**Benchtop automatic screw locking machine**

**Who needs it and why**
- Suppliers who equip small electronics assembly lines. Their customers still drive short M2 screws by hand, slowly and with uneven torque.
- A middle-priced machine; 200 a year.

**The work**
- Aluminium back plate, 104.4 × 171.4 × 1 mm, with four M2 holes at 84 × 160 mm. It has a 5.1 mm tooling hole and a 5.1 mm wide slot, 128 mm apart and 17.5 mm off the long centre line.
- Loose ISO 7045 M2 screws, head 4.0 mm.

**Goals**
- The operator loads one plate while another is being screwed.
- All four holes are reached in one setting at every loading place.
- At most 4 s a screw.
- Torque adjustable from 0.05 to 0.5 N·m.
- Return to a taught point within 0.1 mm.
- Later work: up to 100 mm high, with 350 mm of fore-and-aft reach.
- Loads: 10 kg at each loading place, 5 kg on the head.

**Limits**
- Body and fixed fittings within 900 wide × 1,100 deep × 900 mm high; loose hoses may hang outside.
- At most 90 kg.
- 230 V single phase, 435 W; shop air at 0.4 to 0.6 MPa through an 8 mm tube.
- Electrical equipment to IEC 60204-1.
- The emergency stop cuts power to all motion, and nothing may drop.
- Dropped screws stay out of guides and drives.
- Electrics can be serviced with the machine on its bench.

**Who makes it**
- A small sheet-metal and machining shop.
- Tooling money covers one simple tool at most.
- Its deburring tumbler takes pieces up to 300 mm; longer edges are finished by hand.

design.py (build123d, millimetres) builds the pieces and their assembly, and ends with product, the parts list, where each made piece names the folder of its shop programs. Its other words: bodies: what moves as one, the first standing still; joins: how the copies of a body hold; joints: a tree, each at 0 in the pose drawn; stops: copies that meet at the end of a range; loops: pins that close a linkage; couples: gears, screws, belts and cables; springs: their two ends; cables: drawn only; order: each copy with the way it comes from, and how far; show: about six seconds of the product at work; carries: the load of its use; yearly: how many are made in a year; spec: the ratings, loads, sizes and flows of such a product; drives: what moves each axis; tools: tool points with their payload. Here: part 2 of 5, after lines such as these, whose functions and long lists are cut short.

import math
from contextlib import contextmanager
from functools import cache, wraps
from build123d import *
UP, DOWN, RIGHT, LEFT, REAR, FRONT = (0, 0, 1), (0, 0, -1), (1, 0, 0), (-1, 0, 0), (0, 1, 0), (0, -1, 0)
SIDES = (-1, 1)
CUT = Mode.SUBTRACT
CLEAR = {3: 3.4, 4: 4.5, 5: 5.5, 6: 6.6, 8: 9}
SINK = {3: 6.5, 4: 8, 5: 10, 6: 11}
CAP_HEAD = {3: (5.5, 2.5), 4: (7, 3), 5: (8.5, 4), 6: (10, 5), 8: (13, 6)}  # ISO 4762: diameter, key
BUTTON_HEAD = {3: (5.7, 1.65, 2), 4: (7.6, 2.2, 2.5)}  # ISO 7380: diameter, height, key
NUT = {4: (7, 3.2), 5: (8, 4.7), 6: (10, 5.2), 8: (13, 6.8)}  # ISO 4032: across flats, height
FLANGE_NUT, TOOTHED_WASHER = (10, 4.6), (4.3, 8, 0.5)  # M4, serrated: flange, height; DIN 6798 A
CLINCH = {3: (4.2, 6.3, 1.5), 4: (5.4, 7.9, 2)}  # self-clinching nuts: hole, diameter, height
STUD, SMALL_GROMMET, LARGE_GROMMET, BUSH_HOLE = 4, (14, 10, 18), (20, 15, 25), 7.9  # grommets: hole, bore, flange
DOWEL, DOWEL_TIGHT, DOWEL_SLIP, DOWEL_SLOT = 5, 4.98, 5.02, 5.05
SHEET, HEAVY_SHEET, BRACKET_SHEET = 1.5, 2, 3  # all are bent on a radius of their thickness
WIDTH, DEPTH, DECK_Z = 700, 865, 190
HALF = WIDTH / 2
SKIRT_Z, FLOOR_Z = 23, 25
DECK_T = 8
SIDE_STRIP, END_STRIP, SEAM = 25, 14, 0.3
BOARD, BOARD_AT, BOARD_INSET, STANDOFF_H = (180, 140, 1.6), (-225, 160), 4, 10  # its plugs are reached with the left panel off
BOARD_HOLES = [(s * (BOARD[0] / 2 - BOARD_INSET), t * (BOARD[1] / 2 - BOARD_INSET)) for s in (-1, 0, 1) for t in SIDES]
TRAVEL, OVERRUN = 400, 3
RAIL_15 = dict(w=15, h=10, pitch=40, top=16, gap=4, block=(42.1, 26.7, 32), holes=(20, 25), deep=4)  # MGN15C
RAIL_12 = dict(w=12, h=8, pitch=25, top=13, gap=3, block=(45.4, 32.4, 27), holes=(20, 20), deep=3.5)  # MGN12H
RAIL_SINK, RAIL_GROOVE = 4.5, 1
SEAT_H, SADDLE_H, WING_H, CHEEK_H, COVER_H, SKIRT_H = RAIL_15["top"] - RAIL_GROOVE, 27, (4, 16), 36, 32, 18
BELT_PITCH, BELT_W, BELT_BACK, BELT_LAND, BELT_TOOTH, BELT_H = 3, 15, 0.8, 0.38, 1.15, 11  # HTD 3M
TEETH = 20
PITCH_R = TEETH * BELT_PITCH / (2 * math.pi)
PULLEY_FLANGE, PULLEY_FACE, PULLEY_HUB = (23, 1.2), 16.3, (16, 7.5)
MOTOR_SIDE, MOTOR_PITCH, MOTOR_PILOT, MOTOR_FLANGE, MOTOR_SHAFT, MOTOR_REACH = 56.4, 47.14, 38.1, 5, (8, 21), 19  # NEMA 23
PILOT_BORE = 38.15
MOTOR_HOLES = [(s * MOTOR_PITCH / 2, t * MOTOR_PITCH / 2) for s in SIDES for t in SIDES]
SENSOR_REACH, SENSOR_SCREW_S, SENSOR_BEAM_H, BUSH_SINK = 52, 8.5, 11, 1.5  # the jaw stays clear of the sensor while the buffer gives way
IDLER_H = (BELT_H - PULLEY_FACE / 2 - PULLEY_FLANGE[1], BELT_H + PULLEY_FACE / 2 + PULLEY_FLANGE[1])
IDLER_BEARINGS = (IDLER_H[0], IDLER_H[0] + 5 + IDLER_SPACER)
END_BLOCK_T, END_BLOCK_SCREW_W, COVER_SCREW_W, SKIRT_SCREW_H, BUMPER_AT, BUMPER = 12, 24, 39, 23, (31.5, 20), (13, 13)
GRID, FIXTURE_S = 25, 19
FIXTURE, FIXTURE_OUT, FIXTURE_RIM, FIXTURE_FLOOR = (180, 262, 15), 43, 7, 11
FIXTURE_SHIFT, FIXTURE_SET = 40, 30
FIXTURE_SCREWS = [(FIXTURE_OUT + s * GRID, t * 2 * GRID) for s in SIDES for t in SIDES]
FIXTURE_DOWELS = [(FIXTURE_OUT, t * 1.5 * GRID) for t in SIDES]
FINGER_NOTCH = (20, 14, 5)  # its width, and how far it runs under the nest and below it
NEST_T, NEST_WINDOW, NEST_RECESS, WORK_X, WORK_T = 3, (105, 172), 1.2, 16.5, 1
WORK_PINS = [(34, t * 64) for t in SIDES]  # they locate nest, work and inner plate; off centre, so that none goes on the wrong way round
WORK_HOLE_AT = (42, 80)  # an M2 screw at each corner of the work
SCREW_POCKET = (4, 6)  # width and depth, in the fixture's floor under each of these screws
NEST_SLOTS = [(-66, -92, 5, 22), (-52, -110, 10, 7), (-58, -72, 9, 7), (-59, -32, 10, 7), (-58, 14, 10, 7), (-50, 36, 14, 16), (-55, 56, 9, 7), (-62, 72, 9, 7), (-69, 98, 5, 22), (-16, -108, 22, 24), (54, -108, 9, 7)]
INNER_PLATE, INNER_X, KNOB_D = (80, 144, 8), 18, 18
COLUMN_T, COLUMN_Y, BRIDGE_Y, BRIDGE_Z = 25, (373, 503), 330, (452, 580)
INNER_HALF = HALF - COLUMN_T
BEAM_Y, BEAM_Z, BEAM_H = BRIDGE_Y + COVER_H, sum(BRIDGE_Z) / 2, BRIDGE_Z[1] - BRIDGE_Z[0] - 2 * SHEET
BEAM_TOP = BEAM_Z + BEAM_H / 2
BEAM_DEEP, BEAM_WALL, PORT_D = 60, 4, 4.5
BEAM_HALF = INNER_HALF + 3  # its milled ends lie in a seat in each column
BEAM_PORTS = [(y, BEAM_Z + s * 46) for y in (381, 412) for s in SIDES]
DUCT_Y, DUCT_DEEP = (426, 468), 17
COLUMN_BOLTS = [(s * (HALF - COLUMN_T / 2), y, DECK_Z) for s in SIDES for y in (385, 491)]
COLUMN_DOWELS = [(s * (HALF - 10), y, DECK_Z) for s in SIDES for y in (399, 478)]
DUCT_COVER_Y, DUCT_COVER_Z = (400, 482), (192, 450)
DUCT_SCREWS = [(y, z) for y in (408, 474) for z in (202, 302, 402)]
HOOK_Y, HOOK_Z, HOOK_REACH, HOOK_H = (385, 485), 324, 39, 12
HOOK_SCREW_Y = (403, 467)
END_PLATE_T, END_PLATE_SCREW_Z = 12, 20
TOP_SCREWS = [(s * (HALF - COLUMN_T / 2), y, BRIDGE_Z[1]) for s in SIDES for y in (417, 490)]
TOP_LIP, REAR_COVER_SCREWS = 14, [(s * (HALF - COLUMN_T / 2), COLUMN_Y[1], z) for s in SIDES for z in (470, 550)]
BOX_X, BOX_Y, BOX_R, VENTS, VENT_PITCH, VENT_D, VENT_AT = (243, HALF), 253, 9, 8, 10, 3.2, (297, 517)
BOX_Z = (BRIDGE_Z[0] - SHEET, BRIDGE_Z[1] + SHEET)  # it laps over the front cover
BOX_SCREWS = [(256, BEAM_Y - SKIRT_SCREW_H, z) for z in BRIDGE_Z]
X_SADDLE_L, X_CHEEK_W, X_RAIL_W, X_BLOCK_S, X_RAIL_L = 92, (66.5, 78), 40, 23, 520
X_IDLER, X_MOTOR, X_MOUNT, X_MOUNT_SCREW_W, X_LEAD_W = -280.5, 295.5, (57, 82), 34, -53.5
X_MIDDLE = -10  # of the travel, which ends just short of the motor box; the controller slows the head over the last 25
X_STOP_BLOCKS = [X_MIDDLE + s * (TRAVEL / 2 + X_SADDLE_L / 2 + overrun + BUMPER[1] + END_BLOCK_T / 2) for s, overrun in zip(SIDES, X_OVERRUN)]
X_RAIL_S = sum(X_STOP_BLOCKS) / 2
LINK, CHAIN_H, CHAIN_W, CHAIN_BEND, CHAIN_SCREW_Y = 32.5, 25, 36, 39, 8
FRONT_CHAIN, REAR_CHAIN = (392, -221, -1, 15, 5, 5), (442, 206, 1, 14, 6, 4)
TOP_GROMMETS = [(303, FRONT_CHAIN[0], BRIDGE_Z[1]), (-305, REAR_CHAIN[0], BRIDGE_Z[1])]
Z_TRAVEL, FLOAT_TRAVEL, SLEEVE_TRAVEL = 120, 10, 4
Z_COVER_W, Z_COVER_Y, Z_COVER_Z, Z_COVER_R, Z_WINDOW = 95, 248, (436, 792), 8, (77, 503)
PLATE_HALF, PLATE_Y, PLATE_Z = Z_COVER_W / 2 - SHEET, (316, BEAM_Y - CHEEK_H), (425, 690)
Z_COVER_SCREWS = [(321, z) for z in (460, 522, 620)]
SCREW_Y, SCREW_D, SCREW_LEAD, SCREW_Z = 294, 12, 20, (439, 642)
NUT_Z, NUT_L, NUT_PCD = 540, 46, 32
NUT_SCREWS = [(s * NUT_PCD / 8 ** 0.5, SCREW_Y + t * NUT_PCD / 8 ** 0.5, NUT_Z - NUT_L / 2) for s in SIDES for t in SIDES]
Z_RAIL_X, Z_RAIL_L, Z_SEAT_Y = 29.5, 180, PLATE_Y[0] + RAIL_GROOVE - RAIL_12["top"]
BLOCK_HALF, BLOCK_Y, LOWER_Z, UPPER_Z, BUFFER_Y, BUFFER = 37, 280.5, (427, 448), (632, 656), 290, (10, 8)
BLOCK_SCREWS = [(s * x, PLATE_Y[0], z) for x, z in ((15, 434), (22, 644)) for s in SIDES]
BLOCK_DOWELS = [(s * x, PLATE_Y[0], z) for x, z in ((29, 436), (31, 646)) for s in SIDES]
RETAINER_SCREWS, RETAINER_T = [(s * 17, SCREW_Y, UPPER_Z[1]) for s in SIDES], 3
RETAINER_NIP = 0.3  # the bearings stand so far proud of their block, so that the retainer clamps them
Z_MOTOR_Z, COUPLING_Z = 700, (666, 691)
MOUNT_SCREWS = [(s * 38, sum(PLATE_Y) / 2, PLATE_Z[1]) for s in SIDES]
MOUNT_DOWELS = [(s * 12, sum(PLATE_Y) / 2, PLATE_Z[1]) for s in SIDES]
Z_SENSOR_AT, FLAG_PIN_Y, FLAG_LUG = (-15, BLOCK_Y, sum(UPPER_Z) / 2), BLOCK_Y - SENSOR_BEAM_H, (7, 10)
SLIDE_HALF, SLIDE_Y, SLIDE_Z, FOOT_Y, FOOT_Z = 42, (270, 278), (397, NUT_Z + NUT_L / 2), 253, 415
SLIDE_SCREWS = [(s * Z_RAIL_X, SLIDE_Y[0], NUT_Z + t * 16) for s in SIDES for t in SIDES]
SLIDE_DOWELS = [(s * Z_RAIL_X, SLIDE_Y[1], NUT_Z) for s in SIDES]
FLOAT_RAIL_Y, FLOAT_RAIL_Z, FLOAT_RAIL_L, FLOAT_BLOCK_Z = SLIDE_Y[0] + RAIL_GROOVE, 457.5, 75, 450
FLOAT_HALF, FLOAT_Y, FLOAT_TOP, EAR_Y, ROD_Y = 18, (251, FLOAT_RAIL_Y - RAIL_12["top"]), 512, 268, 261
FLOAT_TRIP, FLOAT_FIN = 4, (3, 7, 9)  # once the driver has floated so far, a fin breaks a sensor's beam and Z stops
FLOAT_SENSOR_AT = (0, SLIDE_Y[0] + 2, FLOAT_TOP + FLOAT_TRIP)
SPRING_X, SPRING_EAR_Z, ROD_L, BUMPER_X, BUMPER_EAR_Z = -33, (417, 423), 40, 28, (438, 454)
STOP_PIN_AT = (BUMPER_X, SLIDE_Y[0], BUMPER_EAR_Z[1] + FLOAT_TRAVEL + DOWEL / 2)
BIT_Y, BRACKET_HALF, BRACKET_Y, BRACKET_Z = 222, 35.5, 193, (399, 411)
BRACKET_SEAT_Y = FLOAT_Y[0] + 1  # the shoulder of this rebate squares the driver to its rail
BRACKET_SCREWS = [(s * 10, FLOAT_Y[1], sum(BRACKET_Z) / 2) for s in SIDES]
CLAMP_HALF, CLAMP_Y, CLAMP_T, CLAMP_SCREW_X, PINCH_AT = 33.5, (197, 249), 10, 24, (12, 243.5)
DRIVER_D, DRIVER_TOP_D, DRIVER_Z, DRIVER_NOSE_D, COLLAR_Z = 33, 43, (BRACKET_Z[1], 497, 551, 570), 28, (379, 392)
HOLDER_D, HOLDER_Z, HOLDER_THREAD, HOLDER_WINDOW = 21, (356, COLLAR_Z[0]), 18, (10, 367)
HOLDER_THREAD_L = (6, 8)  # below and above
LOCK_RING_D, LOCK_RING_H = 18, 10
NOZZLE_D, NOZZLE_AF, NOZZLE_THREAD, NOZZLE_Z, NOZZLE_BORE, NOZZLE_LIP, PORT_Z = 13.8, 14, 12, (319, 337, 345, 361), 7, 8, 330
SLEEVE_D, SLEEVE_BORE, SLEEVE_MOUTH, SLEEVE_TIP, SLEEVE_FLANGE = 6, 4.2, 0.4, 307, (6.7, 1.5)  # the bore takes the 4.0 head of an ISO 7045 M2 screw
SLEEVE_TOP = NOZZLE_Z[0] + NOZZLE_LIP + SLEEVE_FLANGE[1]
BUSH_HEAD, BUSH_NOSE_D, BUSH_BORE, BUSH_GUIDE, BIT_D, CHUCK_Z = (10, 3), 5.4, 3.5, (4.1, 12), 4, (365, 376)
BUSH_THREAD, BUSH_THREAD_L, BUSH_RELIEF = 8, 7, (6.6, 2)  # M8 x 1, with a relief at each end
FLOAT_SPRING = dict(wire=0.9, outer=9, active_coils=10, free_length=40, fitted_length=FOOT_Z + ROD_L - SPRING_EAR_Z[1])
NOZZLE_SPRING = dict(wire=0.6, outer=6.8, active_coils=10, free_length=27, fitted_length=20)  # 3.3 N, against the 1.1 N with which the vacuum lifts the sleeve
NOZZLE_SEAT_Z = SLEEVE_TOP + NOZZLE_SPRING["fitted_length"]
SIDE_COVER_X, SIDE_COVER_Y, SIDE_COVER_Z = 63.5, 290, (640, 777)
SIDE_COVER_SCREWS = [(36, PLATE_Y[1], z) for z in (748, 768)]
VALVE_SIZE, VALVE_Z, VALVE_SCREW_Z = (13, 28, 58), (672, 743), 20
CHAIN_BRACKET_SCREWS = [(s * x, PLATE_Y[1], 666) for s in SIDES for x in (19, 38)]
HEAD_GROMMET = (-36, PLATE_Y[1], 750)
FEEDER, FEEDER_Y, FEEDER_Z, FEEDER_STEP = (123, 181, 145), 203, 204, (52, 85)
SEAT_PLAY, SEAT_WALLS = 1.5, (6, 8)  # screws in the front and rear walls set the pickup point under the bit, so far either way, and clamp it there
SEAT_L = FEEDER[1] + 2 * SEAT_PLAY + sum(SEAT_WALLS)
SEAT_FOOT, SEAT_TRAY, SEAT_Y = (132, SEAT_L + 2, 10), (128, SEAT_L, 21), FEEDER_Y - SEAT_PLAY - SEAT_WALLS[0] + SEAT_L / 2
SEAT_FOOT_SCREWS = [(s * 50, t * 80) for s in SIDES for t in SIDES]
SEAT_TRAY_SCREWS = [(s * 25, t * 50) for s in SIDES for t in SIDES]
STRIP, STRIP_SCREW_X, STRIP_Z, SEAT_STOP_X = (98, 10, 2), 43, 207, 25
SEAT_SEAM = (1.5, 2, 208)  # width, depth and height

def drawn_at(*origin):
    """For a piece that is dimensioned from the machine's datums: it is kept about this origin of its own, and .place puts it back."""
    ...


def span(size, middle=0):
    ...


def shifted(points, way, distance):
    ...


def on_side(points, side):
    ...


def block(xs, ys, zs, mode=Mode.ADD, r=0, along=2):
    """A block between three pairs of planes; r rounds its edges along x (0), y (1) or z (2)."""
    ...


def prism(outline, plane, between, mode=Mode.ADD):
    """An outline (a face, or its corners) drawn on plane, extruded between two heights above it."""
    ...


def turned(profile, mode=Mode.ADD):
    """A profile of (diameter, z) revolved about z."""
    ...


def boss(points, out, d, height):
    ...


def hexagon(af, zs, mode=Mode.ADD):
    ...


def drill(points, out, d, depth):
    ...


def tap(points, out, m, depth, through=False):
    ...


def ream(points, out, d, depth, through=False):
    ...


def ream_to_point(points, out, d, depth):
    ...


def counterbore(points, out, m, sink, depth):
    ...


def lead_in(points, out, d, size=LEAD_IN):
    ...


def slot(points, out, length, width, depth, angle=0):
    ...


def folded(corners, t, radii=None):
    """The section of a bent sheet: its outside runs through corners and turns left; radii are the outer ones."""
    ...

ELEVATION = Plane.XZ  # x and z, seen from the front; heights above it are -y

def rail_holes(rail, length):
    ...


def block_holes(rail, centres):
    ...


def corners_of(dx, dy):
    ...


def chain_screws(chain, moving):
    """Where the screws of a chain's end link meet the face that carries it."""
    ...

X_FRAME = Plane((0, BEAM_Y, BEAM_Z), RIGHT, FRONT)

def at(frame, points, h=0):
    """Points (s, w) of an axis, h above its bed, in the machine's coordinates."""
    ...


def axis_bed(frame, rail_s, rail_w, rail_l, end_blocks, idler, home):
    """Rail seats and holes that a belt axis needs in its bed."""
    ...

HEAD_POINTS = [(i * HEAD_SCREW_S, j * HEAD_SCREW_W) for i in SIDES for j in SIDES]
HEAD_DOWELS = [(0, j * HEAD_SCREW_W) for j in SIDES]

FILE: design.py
@cache
def make_fixture():
    x, y, t = FIXTURE
    with BuildPart() as fixture:
        block(span(x), span(y), (0, t))
        block(span(x - 2 * FIXTURE_RIM), span(y - 2 * FIXTURE_RIM), (FIXTURE_FLOOR, t), CUT, r=3.5)
        width, under, below = FINGER_NOTCH
        for s in SIDES:
            block((s * (x / 2 - FIXTURE_RIM - under), s * x), span(width), (FIXTURE_FLOOR - below, t), CUT, r=6.5)
        screws = [(FIXTURE_OUT - FIXTURE_SHIFT / 2, y, FIXTURE_FLOOR) for _, y in FIXTURE_SCREWS[:2]]
        for across, depth in ((SINK[5], 5.5), (CLEAR[5], FIXTURE_FLOOR)):
            slot(screws, UP, 2 * GRID + FIXTURE_SHIFT + across, across, depth)
        slot([(u - FIXTURE_SHIFT / 2, v, FIXTURE_FLOOR) for u, v in FIXTURE_DOWELS], UP, FIXTURE_SHIFT + DOWEL_SLOT, DOWEL_SLOT, FIXTURE_FLOOR)  # their ends stop on the table's dowels
        ream([(*p, FIXTURE_FLOOR) for p in WORK_PINS], UP, DOWEL_TIGHT, FIXTURE_FLOOR, through=True)
        drill([(WORK_X + u, v, FIXTURE_FLOOR) for u, v in corners_of(*WORK_HOLE_AT)], UP, *SCREW_POCKET)
    return fixture.part


@cache
def make_nest():
    with BuildPart() as nest:
        with BuildSketch():
            RectangleRounded(FIXTURE[0] - 2 * FIXTURE_RIM - 0.4, FIXTURE[1] - 2 * FIXTURE_RIM - 0.4, 4)
            with Locations((WORK_X, 0)):  # a finger pushes the work out through here
                RectangleRounded(60, 100, 8, mode=CUT)
            for x, y, width, length in NEST_SLOTS:
                with Locations((x, y)):
                    RectangleRounded(width, length, 2.2, mode=CUT)  # round corners
        extrude(amount=NEST_T)
        block(span(NEST_WINDOW[0], WORK_X), span(NEST_WINDOW[1]), (NEST_T - NEST_RECESS, NEST_T), CUT, r=2.2)
        ream([(*WORK_PINS[0], 0)], DOWN, DOWEL_SLIP, NEST_T, through=True)
        slot([(*WORK_PINS[1], 0)], DOWN, 7, DOWEL_SLOT, NEST_T, 90)
        drill([(WORK_X + x, y, 0) for x, y in corners_of(*WORK_HOLE_AT)], DOWN, 3.4, NEST_T)  # for the screws' tips
    return nest.part


@cache
def make_inner_plate():
    with BuildPart() as plate:
        block(span(INNER_PLATE[0]), span(INNER_PLATE[1]), (0, INNER_PLATE[2]), r=2)
        counterbore([(0, 0, 0)], DOWN, 4, 4.5, INNER_PLATE[2])
        pins = [(x - INNER_X, y, 0) for x, y in WORK_PINS]
        drill(pins, DOWN, 5.3, 4.5)
        lead_in(pins, DOWN, 5.3)
    return plate.part


# ================================================================ columns and bridge
def column(side):
    inner, outer, out = side * INNER_HALF, side * HALF, (side, 0, 0)
    with BuildPart() as post:
        block((inner, outer), COLUMN_Y, (DECK_Z, BEAM_TOP))
        block((inner, inner + side * DUCT_DEEP), DUCT_Y, (DECK_Z - 20, BEAM_TOP - 12), CUT, r=9, along=0)  # cable duct
        shoulder, ledge = BEAM_Y + BEAM_DEEP, BEAM_TOP - BEAM_H  # the beam's seat, relieved at its corner
        block((inner, side * BEAM_HALF), (COLUMN_Y[0], shoulder), (ledge, BEAM_TOP), CUT)
        drill([(inner, shoulder - 2, ledge + 2)], (-side, 0, 0), 8, BEAM_HALF - INNER_HALF)
        if side < 0:  # a key reaches the X belt's jack screw through here
            slot([(outer, COLUMN_Y[0], BEAM_Z)], out, 16, 8, COLUMN_T)
        tap([(inner, y, z) for y, z in DUCT_SCREWS], (-side, 0, 0), 3, 5.5)
        counterbore([(outer, y, z) for y, z in BEAM_PORTS], out, 6, 7, COLUMN_T)
        tap([(outer, y, HOOK_Z) for y in HOOK_SCREW_Y], out, 3, 6)
        tap(on_side(COLUMN_BOLTS, side), DOWN, 8, 20)
        ream_to_point(on_side(COLUMN_DOWELS, side), DOWN, DOWEL_SLIP, 10)
        tap(shifted(on_side(TOP_SCREWS, side), DOWN, SHEET), UP, 3, 5.5)
        tap(on_side(REAR_COVER_SCREWS, side), REAR, 3, 5.5)
        tap([(side * (HALF - END_PLATE_T / 2), COLUMN_Y[0], BEAM_Z + t * END_PLATE_SCREW_Z) for t in SIDES], FRONT, 4, 10)
    return post.part


@drawn_at(-HALF, COLUMN_Y[0], DECK_Z)
def make_left_column():
    return column(-1)


@drawn_at(HALF, COLUMN_Y[0], DECK_Z)
def make_right_column():
    return column(1)


@drawn_at(0, DUCT_COVER_Y[0], DUCT_COVER_Z[0])
def make_duct_cover():
    with BuildPart() as cover:
        block(span(SHEET), DUCT_COVER_Y, DUCT_COVER_Z, r=2, along=0)
        drill([(SHEET / 2, y, z) for y, z in DUCT_SCREWS], RIGHT, CLEAR[3], SHEET)
    return cover.part


@cache
def make_pendant_hook():
    half, middle = (HOOK_Y[1] - HOOK_Y[0]) / 2, sum(HOOK_Y) / 2
    with BuildPart() as hook:
        prism(folded([(HOOK_REACH, half - 16), (HOOK_REACH, half), (0, half), (0, -half), (HOOK_REACH, -half), (HOOK_REACH, 16 - half)], BRACKET_SHEET), Plane.XY, span(HOOK_H))
        drill([(0, y - middle, 0) for y in HOOK_SCREW_Y], LEFT, CLEAR[3], BRACKET_SHEET)
    return hook.part


@cache
def beam_section():
    """The extruded box, as y and z from the middle of its front face, with four screw ports."""
    with BuildSketch() as section:
        with Locations((BEAM_DEEP / 2, 0)):
            RectangleRounded(BEAM_DEEP, BEAM_H, 1)
        with BuildSketch(mode=CUT) as void:
            with Locations(((BEAM_DEEP + DECK_T - BEAM_WALL) / 2, 0)):
                Rectangle(BEAM_DEEP - DECK_T - BEAM_WALL, BEAM_H - 2 * BEAM_WALL)
            for y, z in BEAM_PORTS:
                y, z = y - BEAM_Y, z - BEAM_Z
                wall = 0 if y < BEAM_DEEP / 2 else BEAM_DEEP
                with Locations((y, z)):
                    Circle(6.5, mode=CUT)
                with Locations(((y + wall) / 2, z)):
                    Rectangle(abs(y - wall), 6 if wall == 0 else 10, mode=CUT)
            fillet(void.vertices().filter_by(lambda v: abs(abs(v.Y) - BEAM_H / 2 + BEAM_WALL) < 0.01), 1)
        with Locations(*[(y - BEAM_Y, z - BEAM_Z) for y, z in BEAM_PORTS]):
            Circle(PORT_D / 2, mode=CUT)
    return section.sketch


@drawn_at(0, BEAM_Y, BEAM_Z)
def make_x_beam():
    rear = BEAM_Y + BEAM_DEEP
    with BuildPart() as beam:
        prism(Pos(BEAM_Y, BEAM_Z) * beam_section(), Plane.YZ, (-BEAM_HALF, BEAM_HALF))
        axis_bed(X_FRAME, X_RAIL_S, X_RAIL_W, X_RAIL_L, X_STOP_BLOCKS, X_IDLER, X_MIDDLE + TRAVEL / 2)
        tap(at(X_FRAME, [(X_MOTOR, s * X_MOUNT_SCREW_W) for s in SIDES]), FRONT, 5, DECK_T, through=True)
        drill(at(X_FRAME, [(X_MOTOR, X_LEAD_W)]), FRONT, BUSH_HOLE, DECK_T)
        for s in SIDES:
            block(span(77, s * X_IDLER), (rear - BEAM_WALL, rear), span(44, BEAM_Z), CUT, r=8, along=1)  # to the tensioner, and for cables
            tap([(s * BEAM_HALF, y, z) for y, z in BEAM_PORTS], (s, 0, 0), 6, 18)
        drill(shifted(TOP_GROMMETS[:1], DOWN, SHEET), UP, 32, BEAM_WALL)
        tap(shifted(chain_screws(FRONT_CHAIN, False), DOWN, SHEET), UP, 3, BEAM_WALL, through=True)
    return beam.part


@cache
def make_bridge_end_plate():
    length = COLUMN_Y[0] - BRIDGE_Y - SHEET
    with BuildPart() as plate:
        with BuildSketch(Plane.YZ) as outline:
            Rectangle(length, BEAM_H, align=(Align.MIN, Align.CENTER))
            chamfer(outline.vertices().group_by(Axis.X)[0], 2)
        extrude(amount=END_PLATE_T / 2, both=True)
        counterbore([(0, 0, s * END_PLATE_SCREW_Z) for s in SIDES], FRONT, 4, 10, length)
        for s in SIDES:
            tap([(0, COVER_H - SHEET - SKIRT_SCREW_H, s * BEAM_H / 2)], (0, 0, s), 3, 6)
    return plate.part


FRONT_COVER_SCREWS = [(s * (HALF - END_PLATE_T / 2), BEAM_Y - SKIRT_SCREW_H, z) for z in BRIDGE_Z for s in SIDES]


@drawn_at(0, BRIDGE_Y, BEAM_Z)
def make_bridge_front_cover():
    (low, high), lip = BRIDGE_Z, BEAM_Y - SKIRT_H
    with BuildPart() as cover:
        prism(folded([(lip, high), (BRIDGE_Y, high), (BRIDGE_Y, low), (lip, low)], SHEET), Plane.YZ, (-HALF, HALF))
        for k, out in enumerate((DOWN, UP)):
            drill(FRONT_COVER_SCREWS[2 * k:2 * k + 2], out, CLEAR[3], SHEET)
            drill([BOX_SCREWS[k]], out, CLINCH[3][0], SHEET)
        # forked round the motor: with the box off, it slides out to the left behind the head
        block((X_MOTOR - 30, HALF + 10), (BRIDGE_Y, BRIDGE_Y + SHEET), (BEAM_Z - 52, BEAM_Z + 30), CUT, r=3, along=1)
    return cover.part


@drawn_at(0, COLUMN_Y[1], BRIDGE_Z[1])
def make_bridge_top_cover():
    high, rear = BRIDGE_Z[1], COLUMN_Y[1] + 2 * SHEET
    with BuildPart() as cover:
        prism(folded([(rear, high - TOP_LIP), (rear, high), (BEAM_Y - 2, high)], SHEET), Plane.YZ, (-HALF, HALF))
        drill(TOP_SCREWS + chain_screws(FRONT_CHAIN, False), UP, CLEAR[3], SHEET)
        drill(chain_screws(REAR_CHAIN, False), UP, CLINCH[3][0], SHEET)
        drill(TOP_GROMMETS, UP, LARGE_GROMMET[0], SHEET)
    return cover.part


@drawn_at(0, COLUMN_Y[1], BRIDGE_Z[0])
def make_bridge_rear_cover():  # behind it lie the X tensioner and the cables
    low, high, rear = BRIDGE_Z[0], BRIDGE_Z[1] - TOP_LIP - 2 * SEAM, COLUMN_Y[1] + SHEET
    with BuildPart() as cover:
        prism(folded([(BEAM_Y + BEAM_DEEP + 1, low), (rear, low), (rear, high)], SHEET), Plane.YZ, span(2 * INNER_HALF - 2))
        block((-HALF, HALF), (COLUMN_Y[1], rear), (low + 3 * SHEET, high))
        drill(REAR_COVER_SCREWS, FRONT, CLEAR[3], SHEET)
    return cover.part


@drawn_at(X_MOTOR, BRIDGE_Y, BEAM_Z)
def make_motor_box():
    (low, high), lip = BOX_Z, BEAM_Y - SKIRT_H
    with BuildPart() as box:
        prism(folded([(lip, high), (BOX_Y, high), (BOX_Y, low), (lip, low)], SHEET, (BOX_R, BOX_R)), Plane.YZ, (BOX_X[0] + SHEET, BOX_X[1] - SHEET))
        drill([(VENT_AT[0] + (i - (VENTS - 1) / 2) * VENT_PITCH, BOX_Y, VENT_AT[1] + (j - (VENTS - 1) / 2) * VENT_PITCH) for i in range(VENTS) for j in range(VENTS)], FRONT, VENT_D, SHEET)
        for k, inward in enumerate((UP, DOWN)):
            drill([BOX_SCREWS[k], FRONT_COVER_SCREWS[2 * k + 1]], inward, CLEAR[3], SHEET)
    return box.part


@cache
def make_motor_box_side():
    with BuildPart() as side:
        with BuildSketch(Plane.YZ) as outline:
            Rectangle(BRIDGE_Y - BOX_Y, BOX_Z[1] - BOX_Z[0], align=(Align.MAX, Align.CENTER))
            fillet(outline.vertices().group_by(Axis.X)[0], BOX_R)
        extrude(amount=SHEET)
    return side.part


# ================================================================ head
Z_RAIL_POINTS = [(s * Z_RAIL_X, PLATE_Y[0] + RAIL_GROOVE, NUT_Z + z) for s in SIDES for z in rail_holes(RAIL_12, Z_RAIL_L)]
Z_BLOCK_POINTS = [(x, SLIDE_Y[1], z) for z, x in block_holes(RAIL_12, [(NUT_Z, s * Z_RAIL_X) for s in SIDES])]
FLOAT_RAIL_POINTS = [(0, FLOAT_RAIL_Y, FLOAT_RAIL_Z + z) for z in rail_holes(RAIL_12, FLOAT_RAIL_L)]
FLOAT_BLOCK_POINTS = [(x, FLOAT_Y[0], z) for z, x in block_holes(RAIL_12, [(FLOAT_BLOCK_Z, 0)])]
Z_SENSOR_POINTS, FLOAT_SENSOR_POINTS = [[(x, y, z + s * SENSOR_SCREW_S) for s in SIDES] for x, y, z in (Z_SENSOR_AT, FLOAT_SENSOR_AT)]
CLAMP_POINTS = [(s * CLAMP_SCREW_X, BIT_Y, BRACKET_Z[1]) for s in SIDES]
PLATE_T = PLATE_Y[1] - PLATE_Y[0]


@drawn_at(0, PLATE_Y[0], PLATE_Z[0])
def make_z_back_plate():
    with BuildPart() as plate:
        block(span(2 * PLATE_HALF), PLATE_Y, PLATE_Z)
        for s in SIDES:
            block(span(RAIL_12["w"] + 1, s * (Z_RAIL_X + 0.5)), (PLATE_Y[0], PLATE_Y[0] + RAIL_GROOVE), span(Z_RAIL_L + 8, NUT_Z), CUT, r=3.5, along=1)
            tap([(s * PLATE_HALF, y, z) for y, z in Z_COVER_SCREWS], (s, 0, 0), 3, 5.5)
        tap(Z_RAIL_POINTS, FRONT, 3, PLATE_T, through=True)
        tap(at(X_FRAME, HEAD_POINTS, CHEEK_H), REAR, 5, PLATE_T, through=True)
        ream(at(X_FRAME, HEAD_DOWELS, CHEEK_H), REAR, DOWEL_SLIP, PLATE_T, through=True)
        counterbore(shifted(BLOCK_SCREWS, REAR, PLATE_T), REAR, 4, 4.5, PLATE_T)
        tap(CHAIN_BRACKET_SCREWS, REAR, 4, PLATE_T, through=True)
        ream(BLOCK_DOWELS, FRONT, DOWEL_TIGHT, PLATE_T, through=True)
        tap(MOUNT_SCREWS, UP, 5, 12)
        ream_to_point(MOUNT_DOWELS, UP, DOWEL_SLIP, 8)
    return plate.part


@drawn_at(0, SCREW_Y, LOWER_Z[0])
def make_lower_bearing_block():
    with BuildPart() as lower:
        block(span(2 * BLOCK_HALF), (BLOCK_Y, PLATE_Y[0]), LOWER_Z)
        block(span(44), (BLOCK_Y, PLATE_Y[0]), (SCREW_Z[0], LOWER_Z[1]), CUT)  # the nut's flange comes down here
        drill([(0, SCREW_Y, SCREW_Z[0])], UP, 19.02, SCREW_Z[0] - LOWER_Z[0])  # bearing 626, free to float
        lead_in([(0, SCREW_Y, SCREW_Z[0])], UP, 19.02)
        tap([(Z_RAIL_X, BUFFER_Y, LOWER_Z[1])], UP, 4, 8)
        tap(BLOCK_SCREWS[:2], REAR, 4, 12)
        ream(BLOCK_DOWELS[:2], REAR, DOWEL_SLIP, 7)
    return lower.part


@drawn_at(0, SCREW_Y, UPPER_Z[0])
def make_upper_bearing_block():
    low, high = UPPER_Z[0], UPPER_Z[1] - RETAINER_NIP
    top = [(0, SCREW_Y, high)]
    with BuildPart() as upper:
        block(span(2 * BLOCK_HALF), (BLOCK_Y, PLATE_Y[0]), (low, high))
        drill(top, UP, 18, high - low)
        drill(top, UP, 22, high - SCREW_Z[1])  # two bearings 708
        lead_in(top, UP, 22)
        tap(shifted(RETAINER_SCREWS, DOWN, RETAINER_NIP), UP, 3, 8)
        tap([(Z_RAIL_X, BUFFER_Y, UPPER_Z[0])], DOWN, 4, 8)
        tap(BLOCK_SCREWS[2:], REAR, 4, 12)
        ream(BLOCK_DOWELS[2:], REAR, DOWEL_SLIP, 7)
        tap(Z_SENSOR_POINTS, FRONT, 3, 5)
    return upper.part


@drawn_at(0, SCREW_Y, UPPER_Z[1])
def make_bearing_retainer():
    with BuildPart() as retainer:
        block(span(46), span(26, SCREW_Y), (UPPER_Z[1], UPPER_Z[1] + RETAINER_T), r=4)
        drill([(0, SCREW_Y, UPPER_Z[1])], DOWN, 18, RETAINER_T)
        drill(RETAINER_SCREWS, DOWN, CLEAR[3], RETAINER_T)
    return retainer.part


Z_LEAD_AT = (-38, 284)


@drawn_at(0, SCREW_Y, Z_MOTOR_Z)
def make_z_motor_mount():
    t, top = Z_MOTOR_Z - PLATE_Z[1], [(0, SCREW_Y, Z_MOTOR_Z)]
    with BuildPart() as mount:
        block(span(2 * PLATE_HALF - 1), (SCREW_Y - 32, PLATE_Y[1]), (PLATE_Z[1], Z_MOTOR_Z), r=2)
        drill(top, UP, PILOT_BORE, t)
        lead_in(top, UP, PILOT_BORE)
        tap([(x, SCREW_Y + y, Z_MOTOR_Z) for x, y in MOTOR_HOLES], UP, 5, t, through=True)
        drill(shifted(MOUNT_SCREWS, UP, t), UP, CLEAR[5], t)
        ream(MOUNT_DOWELS, DOWN, DOWEL_TIGHT, t, through=True)
        drill([(*Z_LEAD_AT, Z_MOTOR_Z)], UP, BUSH_HOLE, t)
    return mount.part


@drawn_at(0, SCREW_Y, NUT_Z)
def make_nut_housing():
    zs = span(NUT_L, NUT_Z)
    with BuildPart() as housing:
        block(span(2 * PLATE_HALF - 2), (SLIDE_Y[1], Z_SEAT_Y), zs)
        block(span(31), (SLIDE_Y[1], SCREW_Y + 17), zs)
        drill([(0, SCREW_Y, zs[0])], DOWN, 24.02, NUT_L)
        lead_in([(0, SCREW_Y, zs[0])], DOWN, 24.02)
        tap(NUT_SCREWS, DOWN, 4, 12)
        counterbore(Z_BLOCK_POINTS, FRONT, 3, 4, Z_SEAT_Y - SLIDE_Y[1])
        tap(shifted(SLIDE_SCREWS, REAR, SLIDE_Y[1] - SLIDE_Y[0]), FRONT, 4, 10)
        ream(SLIDE_DOWELS, FRONT, DOWEL_TIGHT, 8)
    return housing.part


@drawn_at(0, SLIDE_Y[1], SLIDE_Z[0])
def make_z_slide():
    t, foot = SLIDE_Y[1] - SLIDE_Y[0], FOOT_Z - SLIDE_Z[0]
    with BuildPart() as slide:
        block(span(2 * SLIDE_HALF), SLIDE_Y, SLIDE_Z)
        for s in SIDES:  # the feet carry the float's spring and its stop
            block((s * (FLOAT_HALF + 1.5), s * SLIDE_HALF), (FOOT_Y, SLIDE_Y[0]), (SLIDE_Z[0], FOOT_Z))
        block(span(FLAG_LUG[0], Z_SENSOR_AT[0]), span(FLAG_LUG[0], FLAG_PIN_Y), (SLIDE_Z[1] - FLAG_LUG[1], SLIDE_Z[1]))  # this lug holds the flag pin in line with the home sensor's beam
        counterbore(SLIDE_SCREWS, FRONT, 4, 4.5, t)
        ream(SLIDE_DOWELS, REAR, DOWEL_SLIP, t, through=True)
        block(span(RAIL_12["w"] + 1, 0.5), (SLIDE_Y[0], FLOAT_RAIL_Y), span(FLOAT_RAIL_L + 8, FLOAT_RAIL_Z), CUT, r=3.5, along=1)  # the rail lies against its left flank
        block(span(15), (SLIDE_Y[0], FLOAT_SENSOR_AT[1]), span(26, FLOAT_SENSOR_AT[2]), CUT, r=3.2, along=1)
        tap(FLOAT_RAIL_POINTS + FLOAT_SENSOR_POINTS, FRONT, 3, t, through=True)
        drill([(x, SLIDE_Y[1], z) for x, _, z in BRACKET_SCREWS], REAR, 6.6, t)  # for the key to the bracket's screws
        ream([STOP_PIN_AT], FRONT, DOWEL_TIGHT, t, through=True)
        tap([(SPRING_X, ROD_Y, FOOT_Z)], UP, 5, 11)
        tap([(BUMPER_X, ROD_Y, SLIDE_Z[0])], DOWN, 6, foot, through=True)
        ream_to_point([(Z_SENSOR_AT[0], FLAG_PIN_Y, SLIDE_Z[1])], UP, 2.98, 7)
    return slide.part


@drawn_at(0, FLOAT_Y[0], BRACKET_Z[0])
def make_float_plate():
    t = FLOAT_Y[1] - FLOAT_Y[0]
    with BuildPart() as plate:
        with BuildSketch(ELEVATION.offset(-FLOAT_Y[1])) as outline:
            with Locations((0, BRACKET_Z[0])):
                Rectangle(2 * FLOAT_HALF, FLOAT_TOP - BRACKET_Z[0], align=(Align.CENTER, Align.MIN))
            with Locations((0, SPRING_EAR_Z[0])):
                Rectangle(7 - SPRING_X, SPRING_EAR_Z[1] - SPRING_EAR_Z[0], align=(Align.MAX, Align.MIN))
            with Locations((0, BUMPER_EAR_Z[0])):
                Rectangle(BUMPER_X + 9, BUMPER_EAR_Z[1] - BUMPER_EAR_Z[0], align=(Align.MIN, Align.MIN))
            fillet(outline.vertices().filter_by(lambda v: abs(abs(v.X) - FLOAT_HALF) < 0.01 and BRACKET_Z[0] + 1 < v.Y < FLOAT_TOP - 1 and v.Y != SPRING_EAR_Z[0]), 3.2)
            fillet(outline.vertices().filter_by(lambda v: abs(v.X + FLOAT_HALF) < 0.01 and abs(v.Y - SPRING_EAR_Z[0]) < 0.01), 3.2)
        extrude(amount=t)
        block((SPRING_X - 7, -FLOAT_HALF - 4), (FLOAT_Y[1], EAR_Y), SPRING_EAR_Z)
        block((FLOAT_HALF + 4, BUMPER_X + 9), (FLOAT_Y[1], EAR_Y), BUMPER_EAR_Z)
        flank, (width, reach, length) = RAIL_12["block"][2] / 2, FLOAT_FIN
        block((-FLOAT_HALF, -flank), (FLOAT_Y[1], FLOAT_Y[1] + 2), span(RAIL_12["block"][1], FLOAT_BLOCK_Z))  # the guide block lies against this ridge
        block(span(width), (FLOAT_Y[1], FLOAT_Y[1] + reach), (FLOAT_TOP - length, FLOAT_TOP))
        block(span(2 * FLOAT_HALF), (FLOAT_Y[0], BRACKET_SEAT_Y), BRACKET_Z, CUT)
        counterbore(FLOAT_BLOCK_POINTS, FRONT, 3, 4, t)
        drill(BRACKET_SCREWS, REAR, CLEAR[5], t)
        drill([(SPRING_X, ROD_Y, SPRING_EAR_Z[1])], UP, 6.6, SPRING_EAR_Z[1] - SPRING_EAR_Z[0])
        tap([(BUMPER_X, ROD_Y, BUMPER_EAR_Z[0])], DOWN, 4, 8)
    return plate.part


@drawn_at(0, BIT_Y, BRACKET_Z[0])
def make_driver_bracket():
    t, top = BRACKET_Z[1] - BRACKET_Z[0], [(0, BIT_Y, BRACKET_Z[1])]
    with BuildPart() as bracket:
        block(span(2 * BRACKET_HALF), (BRACKET_Y, BRACKET_SEAT_Y), BRACKET_Z)
        fillet(bracket.edges().filter_by(Axis.Z).group_by(Axis.Y)[0], 6)
        drill(top, UP, DRIVER_NOSE_D + 0.3, t)
        lead_in(top, UP, DRIVER_NOSE_D + 0.3)
        tap(CLAMP_POINTS, UP, 4, t, through=True)
        tap(shifted(BRACKET_SCREWS, FRONT, FLOAT_Y[1] - BRACKET_SEAT_Y), REAR, 5, 12)
    return bracket.part


@drawn_at(0, BIT_Y, BRACKET_Z[1])
def make_driver_clamp():
    zs = (BRACKET_Z[1], BRACKET_Z[1] + CLAMP_T)
    top, pinch = [(0, BIT_Y, zs[1])], [(CLAMP_HALF, PINCH_AT[1], sum(zs) / 2)]
    with BuildPart() as clamp:
        block(span(2 * CLAMP_HALF), CLAMP_Y, zs)
        fillet(clamp.edges().filter_by(Axis.Z).group_by(Axis.Y)[0], 10)
        drill(top, UP, DRIVER_D + 0.04, CLAMP_T)
        lead_in(top, UP, DRIVER_D + 0.04)
        block(span(3.2), (BIT_Y, CLAMP_Y[1]), zs, CUT)  # the slit
        counterbore(shifted(CLAMP_POINTS, UP, CLAMP_T), UP, 4, 4.5, CLAMP_T)
        counterbore(pinch, RIGHT, 4, CLAMP_HALF - PINCH_AT[0], CLAMP_HALF)
        tap([(-CLAMP_HALF, *pinch[0][1:])], LEFT, 4, CLAMP_HALF, through=True)
        drill([(-CLAMP_HALF, *pinch[0][1:])], LEFT, CLEAR[4], CLAMP_HALF - 10)
    return clamp.part

@cache
def make_nozzle_holder():
    low, high, (lower, upper) = 0, HOLDER_Z[1] - HOLDER_Z[0], HOLDER_THREAD_L
    with BuildPart() as holder:
        turned([(NOZZLE_THREAD, low), (HOLDER_D - 1, low), (HOLDER_D, low + 0.5), (HOLDER_D, high - 0.3), (HOLDER_D - 0.6, high), (HOLDER_THREAD, high), (HOLDER_THREAD, high - upper),
                (HOLDER_THREAD - 1, high - upper), (HOLDER_THREAD - 1, lower), (NOZZLE_THREAD, lower)])
        drill([(0, -HOLDER_D / 2, HOLDER_WINDOW[1] - HOLDER_Z[0])], FRONT, HOLDER_WINDOW[0], HOLDER_D)  # the bit's latch is reached through here
    return holder.part


@cache
def make_lock_ring():
    d, h = LOCK_RING_D, LOCK_RING_H
    with BuildPart() as ring:
        turned([(NOZZLE_THREAD, 0), (d - 2, 0), (d, 1), (d, h - 1), (d - 2, h), (NOZZLE_THREAD, h)])
    return ring.part


def nozzle_profile():
    low, _, neck, top = (z - NOZZLE_Z[0] for z in NOZZLE_Z)
    return [(NOZZLE_D - 3, low), (NOZZLE_D, low + 1.5), (NOZZLE_D, neck), (NOZZLE_THREAD - 1.5, neck), (NOZZLE_THREAD - 1.5, neck + 2), (NOZZLE_THREAD, neck + 2), (NOZZLE_THREAD, top - 0.7), (NOZZLE_THREAD - 1.4, top)]


@cache
def make_nozzle_body():
    low, hex_low, hex_high, top = (z - NOZZLE_Z[0] for z in NOZZLE_Z)
    with BuildPart() as body:
        hexagon(NOZZLE_AF, (hex_low, hex_high))
        turned([(0, low), *nozzle_profile(), (0, top)])
        drill([(0, 0, top)], UP, SLEEVE_D, top)
        drill([(0, 0, top)], UP, NOZZLE_BORE - 0.2, top - NOZZLE_LIP)
        drill([(0, 0, top)], UP, NOZZLE_BORE, top - NOZZLE_LIP - 0.5)
        drill([(0, 0, top)], UP, BUSH_THREAD, BUSH_THREAD_L + 1.5)
        tap([(-NOZZLE_D / 2, 0, PORT_Z - NOZZLE_Z[0])], LEFT, 5, NOZZLE_D / 2, through=True)
    return body.part


def sleeve_profile():
    d, (flange, t), top = SLEEVE_D - 0.03, SLEEVE_FLANGE, SLEEVE_TOP - SLEEVE_TIP
    return [(d - 0.4, 0), (d, 0.2), (d, top - t), (flange, top - t), (flange, top)]


@cache
def make_nozzle_sleeve():  # hardened and ground
    profile = sleeve_profile()
    with BuildPart() as sleeve:
        turned([(SLEEVE_BORE, SLEEVE_MOUTH), (SLEEVE_BORE + 2 * SLEEVE_MOUTH, 0), *profile, (SLEEVE_BORE, profile[-1][1])])
    return sleeve.part


def bush_profile():
    pilot, seat, nose, (relief, run_out) = NOZZLE_BORE - 0.04, NOZZLE_SEAT_Z - NOZZLE_Z[3], SLEEVE_TOP + SLEEVE_TRAVEL - NOZZLE_Z[3], BUSH_RELIEF
    return [(BUSH_NOSE_D, nose), (BUSH_NOSE_D, seat), (pilot - 0.4, seat), (pilot, seat + 0.6), (pilot, -BUSH_THREAD_L - run_out), (relief, -BUSH_THREAD_L - run_out), (relief, -BUSH_THREAD_L),
            (pilot, -BUSH_THREAD_L), (BUSH_THREAD, 0.5 - BUSH_THREAD_L), (BUSH_THREAD, -run_out), (relief, -run_out), (relief, 0), (BUSH_HEAD[0], 0), BUSH_HEAD]


@cache
def make_bit_bush():  # centres the bit and closes the vacuum room; it unscrews by its knurled head, to change the sleeve for another screw size
    profile, (guide, length) = bush_profile(), BUSH_GUIDE
    with BuildPart() as bush:
        turned([(BUSH_BORE, profile[0][1]), *profile, (guide, BUSH_HEAD[1]), (guide, -length), (BUSH_BORE, -length - 0.2)])
    return bush.part


@cache
def make_float_spring():
    return make_ring(FLOAT_SPRING["outer"] - 2 * FLOAT_SPRING["wire"], FLOAT_SPRING["outer"], FLOAT_SPRING["fitted_length"])


@cache
def make_nozzle_spring():
    return make_ring(NOZZLE_SPRING["outer"] - 2 * NOZZLE_SPRING["wire"], NOZZLE_SPRING["outer"], NOZZLE_SPRING["fitted_length"])


@drawn_at(0, Z_COVER_Y, Z_COVER_Z[1])
def make_z_cover():
    low, high = Z_COVER_Z
    with BuildPart() as cover:
        prism(folded([(PLATE_Y[1], Z_MOTOR_Z + 30), (PLATE_Y[1], high), (Z_COVER_Y, high), (Z_COVER_Y, low)], SHEET, (2 * SHEET, Z_COVER_R)), Plane.YZ, (-PLATE_HALF, PLATE_HALF))
        block(span(Z_WINDOW[0]), (Z_COVER_Y, Z_COVER_Y + SHEET), (low - 10, Z_WINDOW[1]), CUT, r=1, along=1)
        drill(SIDE_COVER_SCREWS, REAR, CLINCH[3][0], SHEET)
        drill([HEAD_GROMMET], REAR, SMALL_GROMMET[0], SHEET)
        block(span(8, HEAD_GROMMET[0]), (PLATE_Y[1] - SHEET, PLATE_Y[1]), (Z_MOTOR_Z, HEAD_GROMMET[2]), CUT)  # the cables slip out here when it is lifted
    return cover.part


@drawn_at(0, Z_COVER_Y, Z_COVER_Z[0])
def make_z_cover_side():
    with BuildPart() as side:
        block((0, SHEET), (Z_COVER_Y, PLATE_Y[1]), Z_COVER_Z)
        fillet(side.edges().filter_by(Axis.X).group_by(Axis.Z)[-1].sort_by(Axis.Y)[0], Z_COVER_R)
        fillet(side.edges().filter_by(Axis.X).group_by(Axis.Z)[-1].sort_by(Axis.Y)[-1], 2 * SHEET)
        drill([(0, y, z) for y, z in Z_COVER_SCREWS], LEFT, CLEAR[3], SHEET)
    return side.part


VALVE_Y = SIDE_COVER_Y + 17
VALVE_POINTS = [(SIDE_COVER_X, VALVE_Y, z + s * VALVE_SCREW_Z) for z in VALVE_Z for s in SIDES]


@drawn_at(SIDE_COVER_X, SIDE_COVER_Y, SIDE_COVER_Z[0])
def make_valve_cover():
    (low, high), rear = SIDE_COVER_Z, PLATE_Y[1] + SHEET
    with BuildPart() as cover:
        prism(folded([(SIDE_COVER_X, SIDE_COVER_Y), (SIDE_COVER_X, rear), (28, rear)], SHEET), Plane.XY, (low, high - 2 * SHEET - 1))
        block((28, Z_COVER_W / 2 + 1), (PLATE_Y[1], rear), (low, 740), CUT)
        prism(folded([(SIDE_COVER_X, high - 20), (SIDE_COVER_X, high), (Z_COVER_W / 2 + 1, high)], SHEET), ELEVATION, (-SIDE_COVER_Y, 2 * SHEET + 1 - rear))
        drill(shifted(SIDE_COVER_SCREWS, REAR, SHEET), REAR, CLEAR[3], SHEET)
        drill(VALVE_POINTS, RIGHT, CLEAR[3], SHEET)
    return cover.part


def chain_bracket(chain):
    side, ends = chain[2], chain_screws(chain, True)
    top, screws, edge = ends[0][2] + BRACKET_SHEET, on_side(CHAIN_BRACKET_SCREWS, side), chain[0] + CHAIN_W / 2
    with BuildPart() as bracket:
        prism(folded([(edge, top), (PLATE_Y[1], top), (PLATE_Y[1], screws[0][2] - 8)], BRACKET_SHEET), Plane.YZ, (side * 12, side * 45))
        block((side * 12, ends[0][0] + side * 24), (chain[0] - CHAIN_W / 2 - 8, edge), (top - BRACKET_SHEET, top))
        drill(screws, FRONT, CLEAR[4], BRACKET_SHEET)
        tap(ends, DOWN, 3, BRACKET_SHEET, through=True)
    return bracket.part


@drawn_at(0, PLATE_Y[1], PLATE_Z[1])
def make_left_chain_bracket():
    return chain_bracket(FRONT_CHAIN)


@drawn_at(0, PLATE_Y[1], PLATE_Z[1])
def make_right_chain_bracket():
    return chain_bracket(REAR_CHAIN)


# ================================================================ presenter seat and controller
@cache
def make_seat_foot():
    x, y, t = SEAT_FOOT
    with BuildPart() as foot:
        block(span(x), span(y), (0, t), r=3)
        counterbore([(*p, t) for p in SEAT_FOOT_SCREWS], UP, 5, 5.5, t)
        tap([(*p, t) for p in SEAT_TRAY_SCREWS], UP, 4, t, through=True)
    return foot.part


SEAT_FLOOR = FEEDER_Z - DECK_Z - SEAT_FOOT[2]
SEAT_SCREW_H, SEAT_SEAM_H = STRIP_Z - DECK_Z - SEAT_FOOT[2], SEAT_SEAM[2] - DECK_Z - SEAT_FOOT[2]
STRIP_POINTS = [(s * x, -SEAT_L / 2, SEAT_SCREW_H) for x in (STRIP_SCREW_X, SEAT_STOP_X) for s in SIDES]


@cache
def make_seat_tray():
    x, y, t = SEAT_TRAY
    with BuildPart() as tray:
        block(span(x), span(y), (0, t), r=5)
        block(span(FEEDER[0] + 0.4), (SEAT_WALLS[0] - y / 2, y / 2 - SEAT_WALLS[1]), (SEAT_FLOOR, t), CUT, r=3.2)
        drill([(*p, SEAT_FLOOR) for p in SEAT_TRAY_SCREWS], UP, CLEAR[4], SEAT_FLOOR)
        tap(STRIP_POINTS, FRONT, 4, SEAT_WALLS[0], through=True)
        tap([(0, y / 2, SEAT_SCREW_H)], REAR, 4, SEAT_WALLS[1], through=True)
        for s in SIDES:
            block((s * (STRIP[0] / 2 - 1), s * x / 2), (-y / 2, SEAT_SEAM[1] - y / 2), span(SEAT_SEAM[0], SEAT_SEAM_H), CUT)
    return tray.part


@cache
def make_seat_strip():
    with BuildPart() as strip:
        block(span(STRIP[0]), (-STRIP[2], 0), span(STRIP[1]), r=3, along=1)
        drill([(s * STRIP_SCREW_X, 0, 0) for s in SIDES], REAR, CLEAR[4], STRIP[2])
        slot([(0, 0, -1)], REAR, 12, 4, STRIP[2])
        slot([(s * SEAT_STOP_X, 0, 0) for s in SIDES], REAR, 19, 3, STRIP[2])  # a key reaches the stop screws through these
    return strip.part


@cache
def make_controller_board():
    with BuildPart() as board:
        block(span(BOARD[0]), span(BOARD[1]), (0, BOARD[2]))
        drill([(*p, 0) for p in BOARD_HOLES], DOWN, 3.2, BOARD[2])
    return board.part


# ================================================================ standard parts
def shank(m, length):
    tip = 0.12 * min(m, 5)
    return [(0, -length), (m - 2 * tip, -length), (m, tip - length), (m, 0)]


@cache
def make_cap_screw(m, length):  # ISO 4762
    d, key = CAP_HEAD[m]
    with BuildPart() as screw:
        turned([*shank(m, length), (d, 0), (d, 0.9 * m), (0.9 * d, m), (0, m)])
        hexagon(key, (0.45 * m, m), CUT)
    return screw.part


@cache
def make_button_screw(m, length):  # ISO 7380
    d, h, key = BUTTON_HEAD[m]
    with BuildPart() as screw:
        turned([*shank(m, length), (0, 0)])
        with BuildSketch(Plane.XZ):
            with BuildLine():
                Polyline((0.65 * key, h), (0, h), (0, 0), (d / 2, 0), (d / 2, 0.15 * h))
                RadiusArc((d / 2, 0.15 * h), (0.65 * key, h), -0.6 * d)
            make_face()
        revolve(axis=Axis.Z)
        hexagon(key, (0.4 * h, h), CUT)
    return screw.part


@cache
def make_flange_nut():  # M4; its flange is serrated
    d, h = FLANGE_NUT
    with BuildPart() as nut:
        turned([(0, 0), (d, 0), (d, 0.8), (NUT[4][0], 1.5), (0, 1.5)])
        hexagon(NUT[4][0], (1, h))
        drill([(0, 0, h)], UP, 4, h)
    return nut.part


@cache
def make_stud():  # self-clinching, M4x10; its head lies flush with the sheet
    with BuildPart() as stud:
        turned([(0, 0), (STUD, 0), (STUD, 9.5), (STUD - 1, 10), (0, 10)])
    return stud.part


@cache
def make_clinch_nut(m):
    hole, d, h = CLINCH[m]
    with BuildPart() as nut:
        turned([(m, -0.9), (hole, -0.9), (hole, 0), (d, 0), (d, h), (m, h)])
    return nut.part


@cache
def make_cable_bush():
    with BuildPart() as bush:
        turned([(6, -DECK_T), (BUSH_HOLE, -DECK_T), (BUSH_HOLE, 0), (9.8, 0), (9.8, 1.2), (7.4, 1.2), (6, 0.4)])
    return bush.part


@cache
def make_set_screw(length):  # ISO 4026 M4
    with BuildPart() as screw:
        turned([*shank(4, length), (0, 0)])
        hexagon(2, (-1.56, 0), CUT)
    return screw.part


@cache
def make_shoulder_screw():  # ISO 7379, shoulder 6, M5
    with BuildPart() as screw:
        turned([*shank(5, 9.5), (6, 0), (6, ROD_L), (10, ROD_L), (10, ROD_L + 4), (9, ROD_L + 4.5), (0, ROD_L + 4.5)])
        hexagon(3, (ROD_L + 2, ROD_L + 4.5), CUT)
    return screw.part


@cache
def make_nut(bore, af, h):
    with BuildPart() as nut:
        hexagon(af, (0, h))
        turned([(bore, 0), (af, 0), (1.2 * af, 0.08 * af), (1.2 * af, h - 0.08 * af), (af, h), (bore, h)] if h > 0.17 * af else [(bore, 0), (2 * af, 0), (2 * af, h), (bore, h)], Mode.INTERSECT)
    return nut.part


@cache
def make_ring(bore, d, h):
    with BuildPart() as ring:
        turned([(bore, 0), (d, 0), (d, h), (bore, h)])
    return ring.part


@cache
def make_dowel(d, length):  # ISO 2338
    with BuildPart() as pin:
        turned([(0, 0), (0.8 * d, 0), (d, 0.1 * d), (d, length - 0.1 * d), (0.8 * d, length), (0, length)])
    return pin.part


@cache
def make_e_clip(groove, d):  # DIN 6799
    with BuildPart() as clip:
        turned([(groove, 0), (d, 0), (d, 0.7), (groove, 0.7)])
        block((0, d), span(0.8 * groove), (0, 0.7), CUT)
    return clip.part


@cache
def make_outer_ring(inner, d, h):  # of a shielded ball bearing, with its balls and shields
    race, bore = (inner + 2 * d) / 3, inner + 0.4
    with BuildPart() as ring:
        turned([(bore, 0.3), (race, 0.3), (race, 0), (d, 0), (d, h), (race, h), (race, h - 0.3), (bore, h - 0.3)])
    return ring.part


@cache
def make_grommet(hole, bore, d):
    with BuildPart() as grommet:
        turned([(bore, 2), (d, 2), (d, 0), (hole, 0), (hole, -SHEET), (d, -SHEET), (d, -SHEET - 2), (bore, -SHEET - 2)])
        for rim, r in ((d, 0.8), (bore, 0.4)):
            fillet(grommet.edges().filter_by(GeomType.CIRCLE).filter_by(lambda edge: abs(2 * edge.radius - rim) < 0.01), r)
    return grommet.part


@cache
def make_foot():
    with BuildPart() as foot:
        turned([(0, -FLOOR_Z), (33.6, -FLOOR_Z), (40, -2), (40, 0), (8, 0), (8, 23), (0, 23)])
    return foot.part


@cache
def make_buffer(d, h):  # polyurethane, on an M4 stud
    with BuildPart() as buffer:
        turned([*shank(4, 6), (d, 0), (d, 0.5 * h), (0.75 * d, h), (0, h)])
    return buffer.part


# ================================================================ motion parts
def rail_section(rail, play):
    w, n, h = rail["w"] / 2 + play, 0.42 * rail["w"] + play, rail["h"]
    half = [(w, -play), (w, 0.45 * h), (n, 0.58 * h), (n, 0.68 * h), (w, 0.8 * h), (w, h + play)]
    return half + [(-y, z) for y, z in half[::-1]]


def rail(size, length):
    with BuildPart() as bar:
        prism(rail_section(size, 0), Plane.YZ, span(length))
        points = [(s, 0, size["h"]) for s in rail_holes(size, length)]
        drill(points, UP, 3.5, size["h"])
        drill(points, UP, 6, RAIL_SINK)
    return bar.part


def guide_block(size):
    length, steel, width = size["block"]
    with BuildPart() as carriage:
        block(span(steel), span(width), (size["gap"], size["top"]))
        block(span(length), span(width - 1), (size["gap"], size["top"] - 0.6))  # end caps and wipers
        prism(rail_section(size, 0.15), Plane.YZ, span(length), CUT)
        drill([(s, w, size["top"]) for s, w in block_holes(size, [(0, 0)])], UP, 3, size["deep"])
    return carriage.part


@cache
def make_rail_15(length):
    return rail(RAIL_15, length)


@cache
def make_rail_12(length):
    return rail(RAIL_12, length)


@cache
def make_block_15():
    return guide_block(RAIL_15)


@cache
def make_block_12():
    return guide_block(RAIL_12)


@cache
def make_stepper(length, brake=0):
    """NEMA 23: the flange's face on z = 0, the body below it, the lead socket toward -y."""
    with BuildPart() as motor:
        with BuildSketch() as outline:
            RectangleRounded(MOTOR_SIDE, MOTOR_SIDE, 4)
        extrude(amount=-length)
        for x, y in MOTOR_HOLES:
            block(span(16, x * 1.13), span(16, y * 1.13), (-length, -MOTOR_FLANGE), CUT, r=4.8)
        drill([(x, y, 0) for x, y in MOTOR_HOLES], UP, 5.1, MOTOR_FLANGE)
        boss([(0, 0, 0)], UP, MOTOR_PILOT, 1.6)
        block(span(16), (-MOTOR_SIDE / 2 - 5, 0), (2 - length, 12 - length))
        if brake:
            boss([(0, 0, -length)], DOWN, 56, brake)
        drill([(0, 0, 1.6)], UP, MOTOR_SHAFT[0] + 0.1, 11.6)
        drill([(0, 0, -10)], UP, 30.6, 31)
    return motor.part


@cache
def make_rotor():
    d, length = MOTOR_SHAFT
    with BuildPart() as rotor:
        turned([(0, -40.9), (30, -40.9), (30, -10.1), (d, -10.1), (d, length - 0.5), (d - 1, length), (0, length)])
        block((d / 2 - 0.5, d), span(d), (2.5, length), CUT)
    return rotor.part


def toothed_wheel(low):
    """Teeth and flanges of a 20-tooth HTD 3M pulley, from the underside of its lower flange."""
    d, t = PULLEY_FLANGE
    with BuildSketch(Plane.XY.offset(low + t)) as teeth:
        Circle(PITCH_R - BELT_LAND)
        with PolarLocations(PITCH_R - BELT_LAND - 0.25, TEETH):
            Circle(1.03, mode=CUT)
    extrude(teeth.sketch, amount=PULLEY_FACE)
    boss([(0, 0, low), (0, 0, low + t + PULLEY_FACE)], UP, d, t)


@cache
def make_pulley():
    d, h = PULLEY_HUB
    with BuildPart() as pulley:
        boss([(0, 0, 0)], UP, d, h)
        toothed_wheel(h)
        drill([(0, 0, 0)], DOWN, MOTOR_SHAFT[0], 30)
        for out in (RIGHT, REAR):
            drill(shifted([(0, 0, h / 2)], out, d / 2), out, 4, d / 2)
    return pulley.part


@cache
def make_idler():
    with BuildPart() as idler:
        toothed_wheel(IDLER_H[0])
        drill([(0, 0, IDLER_H[1])], UP, 9.8, IDLER_H[1])
        drill([(0, 0, IDLER_H[1])], UP, 10.99, IDLER_H[1] - IDLER_BEARINGS[1])
        drill([(0, 0, IDLER_H[0])], DOWN, 10.99, 5)
    return idler.part


@cache
def make_belt(centres):
    """An open HTD 3M belt round two like pulleys, one on the origin and one at x = centres. Its ends butt in the jaw, with ten teeth each; the cut is left out"""
    half = TEETH * BELT_PITCH / 2

    def along(s, h):
        s, r = s % (2 * (centres + half)), PITCH_R + h
        back = s >= centres + half
        s -= back * (centres + half)
        x, y = (s, r) if s <= centres else (centres + r * math.sin((s - centres) / PITCH_R), r * math.cos((s - centres) / PITCH_R))
        return (centres - x, -y) if back else (x, y)
    tooth = [(-0.95, -BELT_LAND), (-0.45, -BELT_LAND - BELT_TOOTH), (0.45, -BELT_LAND - BELT_TOOTH), (0.95, -BELT_LAND)]
    inside = [along(k * BELT_PITCH + u, h) for k in range(round(2 * (centres + half) / BELT_PITCH)) for u, h in tooth]
    with BuildSketch() as back:
        with Locations((centres / 2, 0)):
            SlotCenterToCenter(centres, 2 * (PITCH_R + BELT_BACK))
    with BuildPart() as belt:
        prism(Face(back.face().outer_wire(), [Wire.make_polygon(inside)]), Plane.XY, span(BELT_W, BELT_H))
    return belt.part


@cache
def make_home_sensor():
    with BuildPart() as sensor:
        block(span(24), span(13), (0, 4), r=2)
        for s in SIDES:
            block(span(7), (s * 2.5, s * 6.5), (4, 13))
        points = [(s * SENSOR_SCREW_S, 0, 4) for s in SIDES]
        drill(points, UP, 3.2, 4)
        drill(points, UP, 6, 2)
    return sensor.part


@drawn_at(0, 0, SCREW_Z[1])
def make_ball_screw():
    low, high = SCREW_Z
    with BuildPart() as screw:
        turned([(0, low - 9), (5.4, low - 9), (6, low - 8.7), (6, low - 6.75), (5, low - 6.75), (5, low - 6), (6, low - 6), (6, low), (10, low), (10, low + 1), (SCREW_D, low + 2), (SCREW_D, high),
                (8, high), (8, high + 23), (6, high + 23), (6, high + 34.5), (5, high + 35), (0, high + 35)])
    return screw.part


@cache
def make_ball_nut():
    with BuildPart() as nut:
        turned([(SCREW_D + 0.4, -10), (40, -10), (40, 0), (24, 0), (24, 29.2), (22.4, 30), (SCREW_D + 0.4, 30)])
        block(span(40), span(30), (-10, 30), Mode.INTERSECT)
        drill([(x, y - SCREW_Y, 0) for x, y, _ in NUT_SCREWS], UP, CLEAR[4], 10)
    return nut.part


@cache
def make_lock_nut():
    with BuildPart() as nut:
        hexagon(13, (3.5, 8))
        boss([(0, 0, 0)], UP, 12, 4)
        drill([(0, 0, 0)], DOWN, 8, 8)
    return nut.part
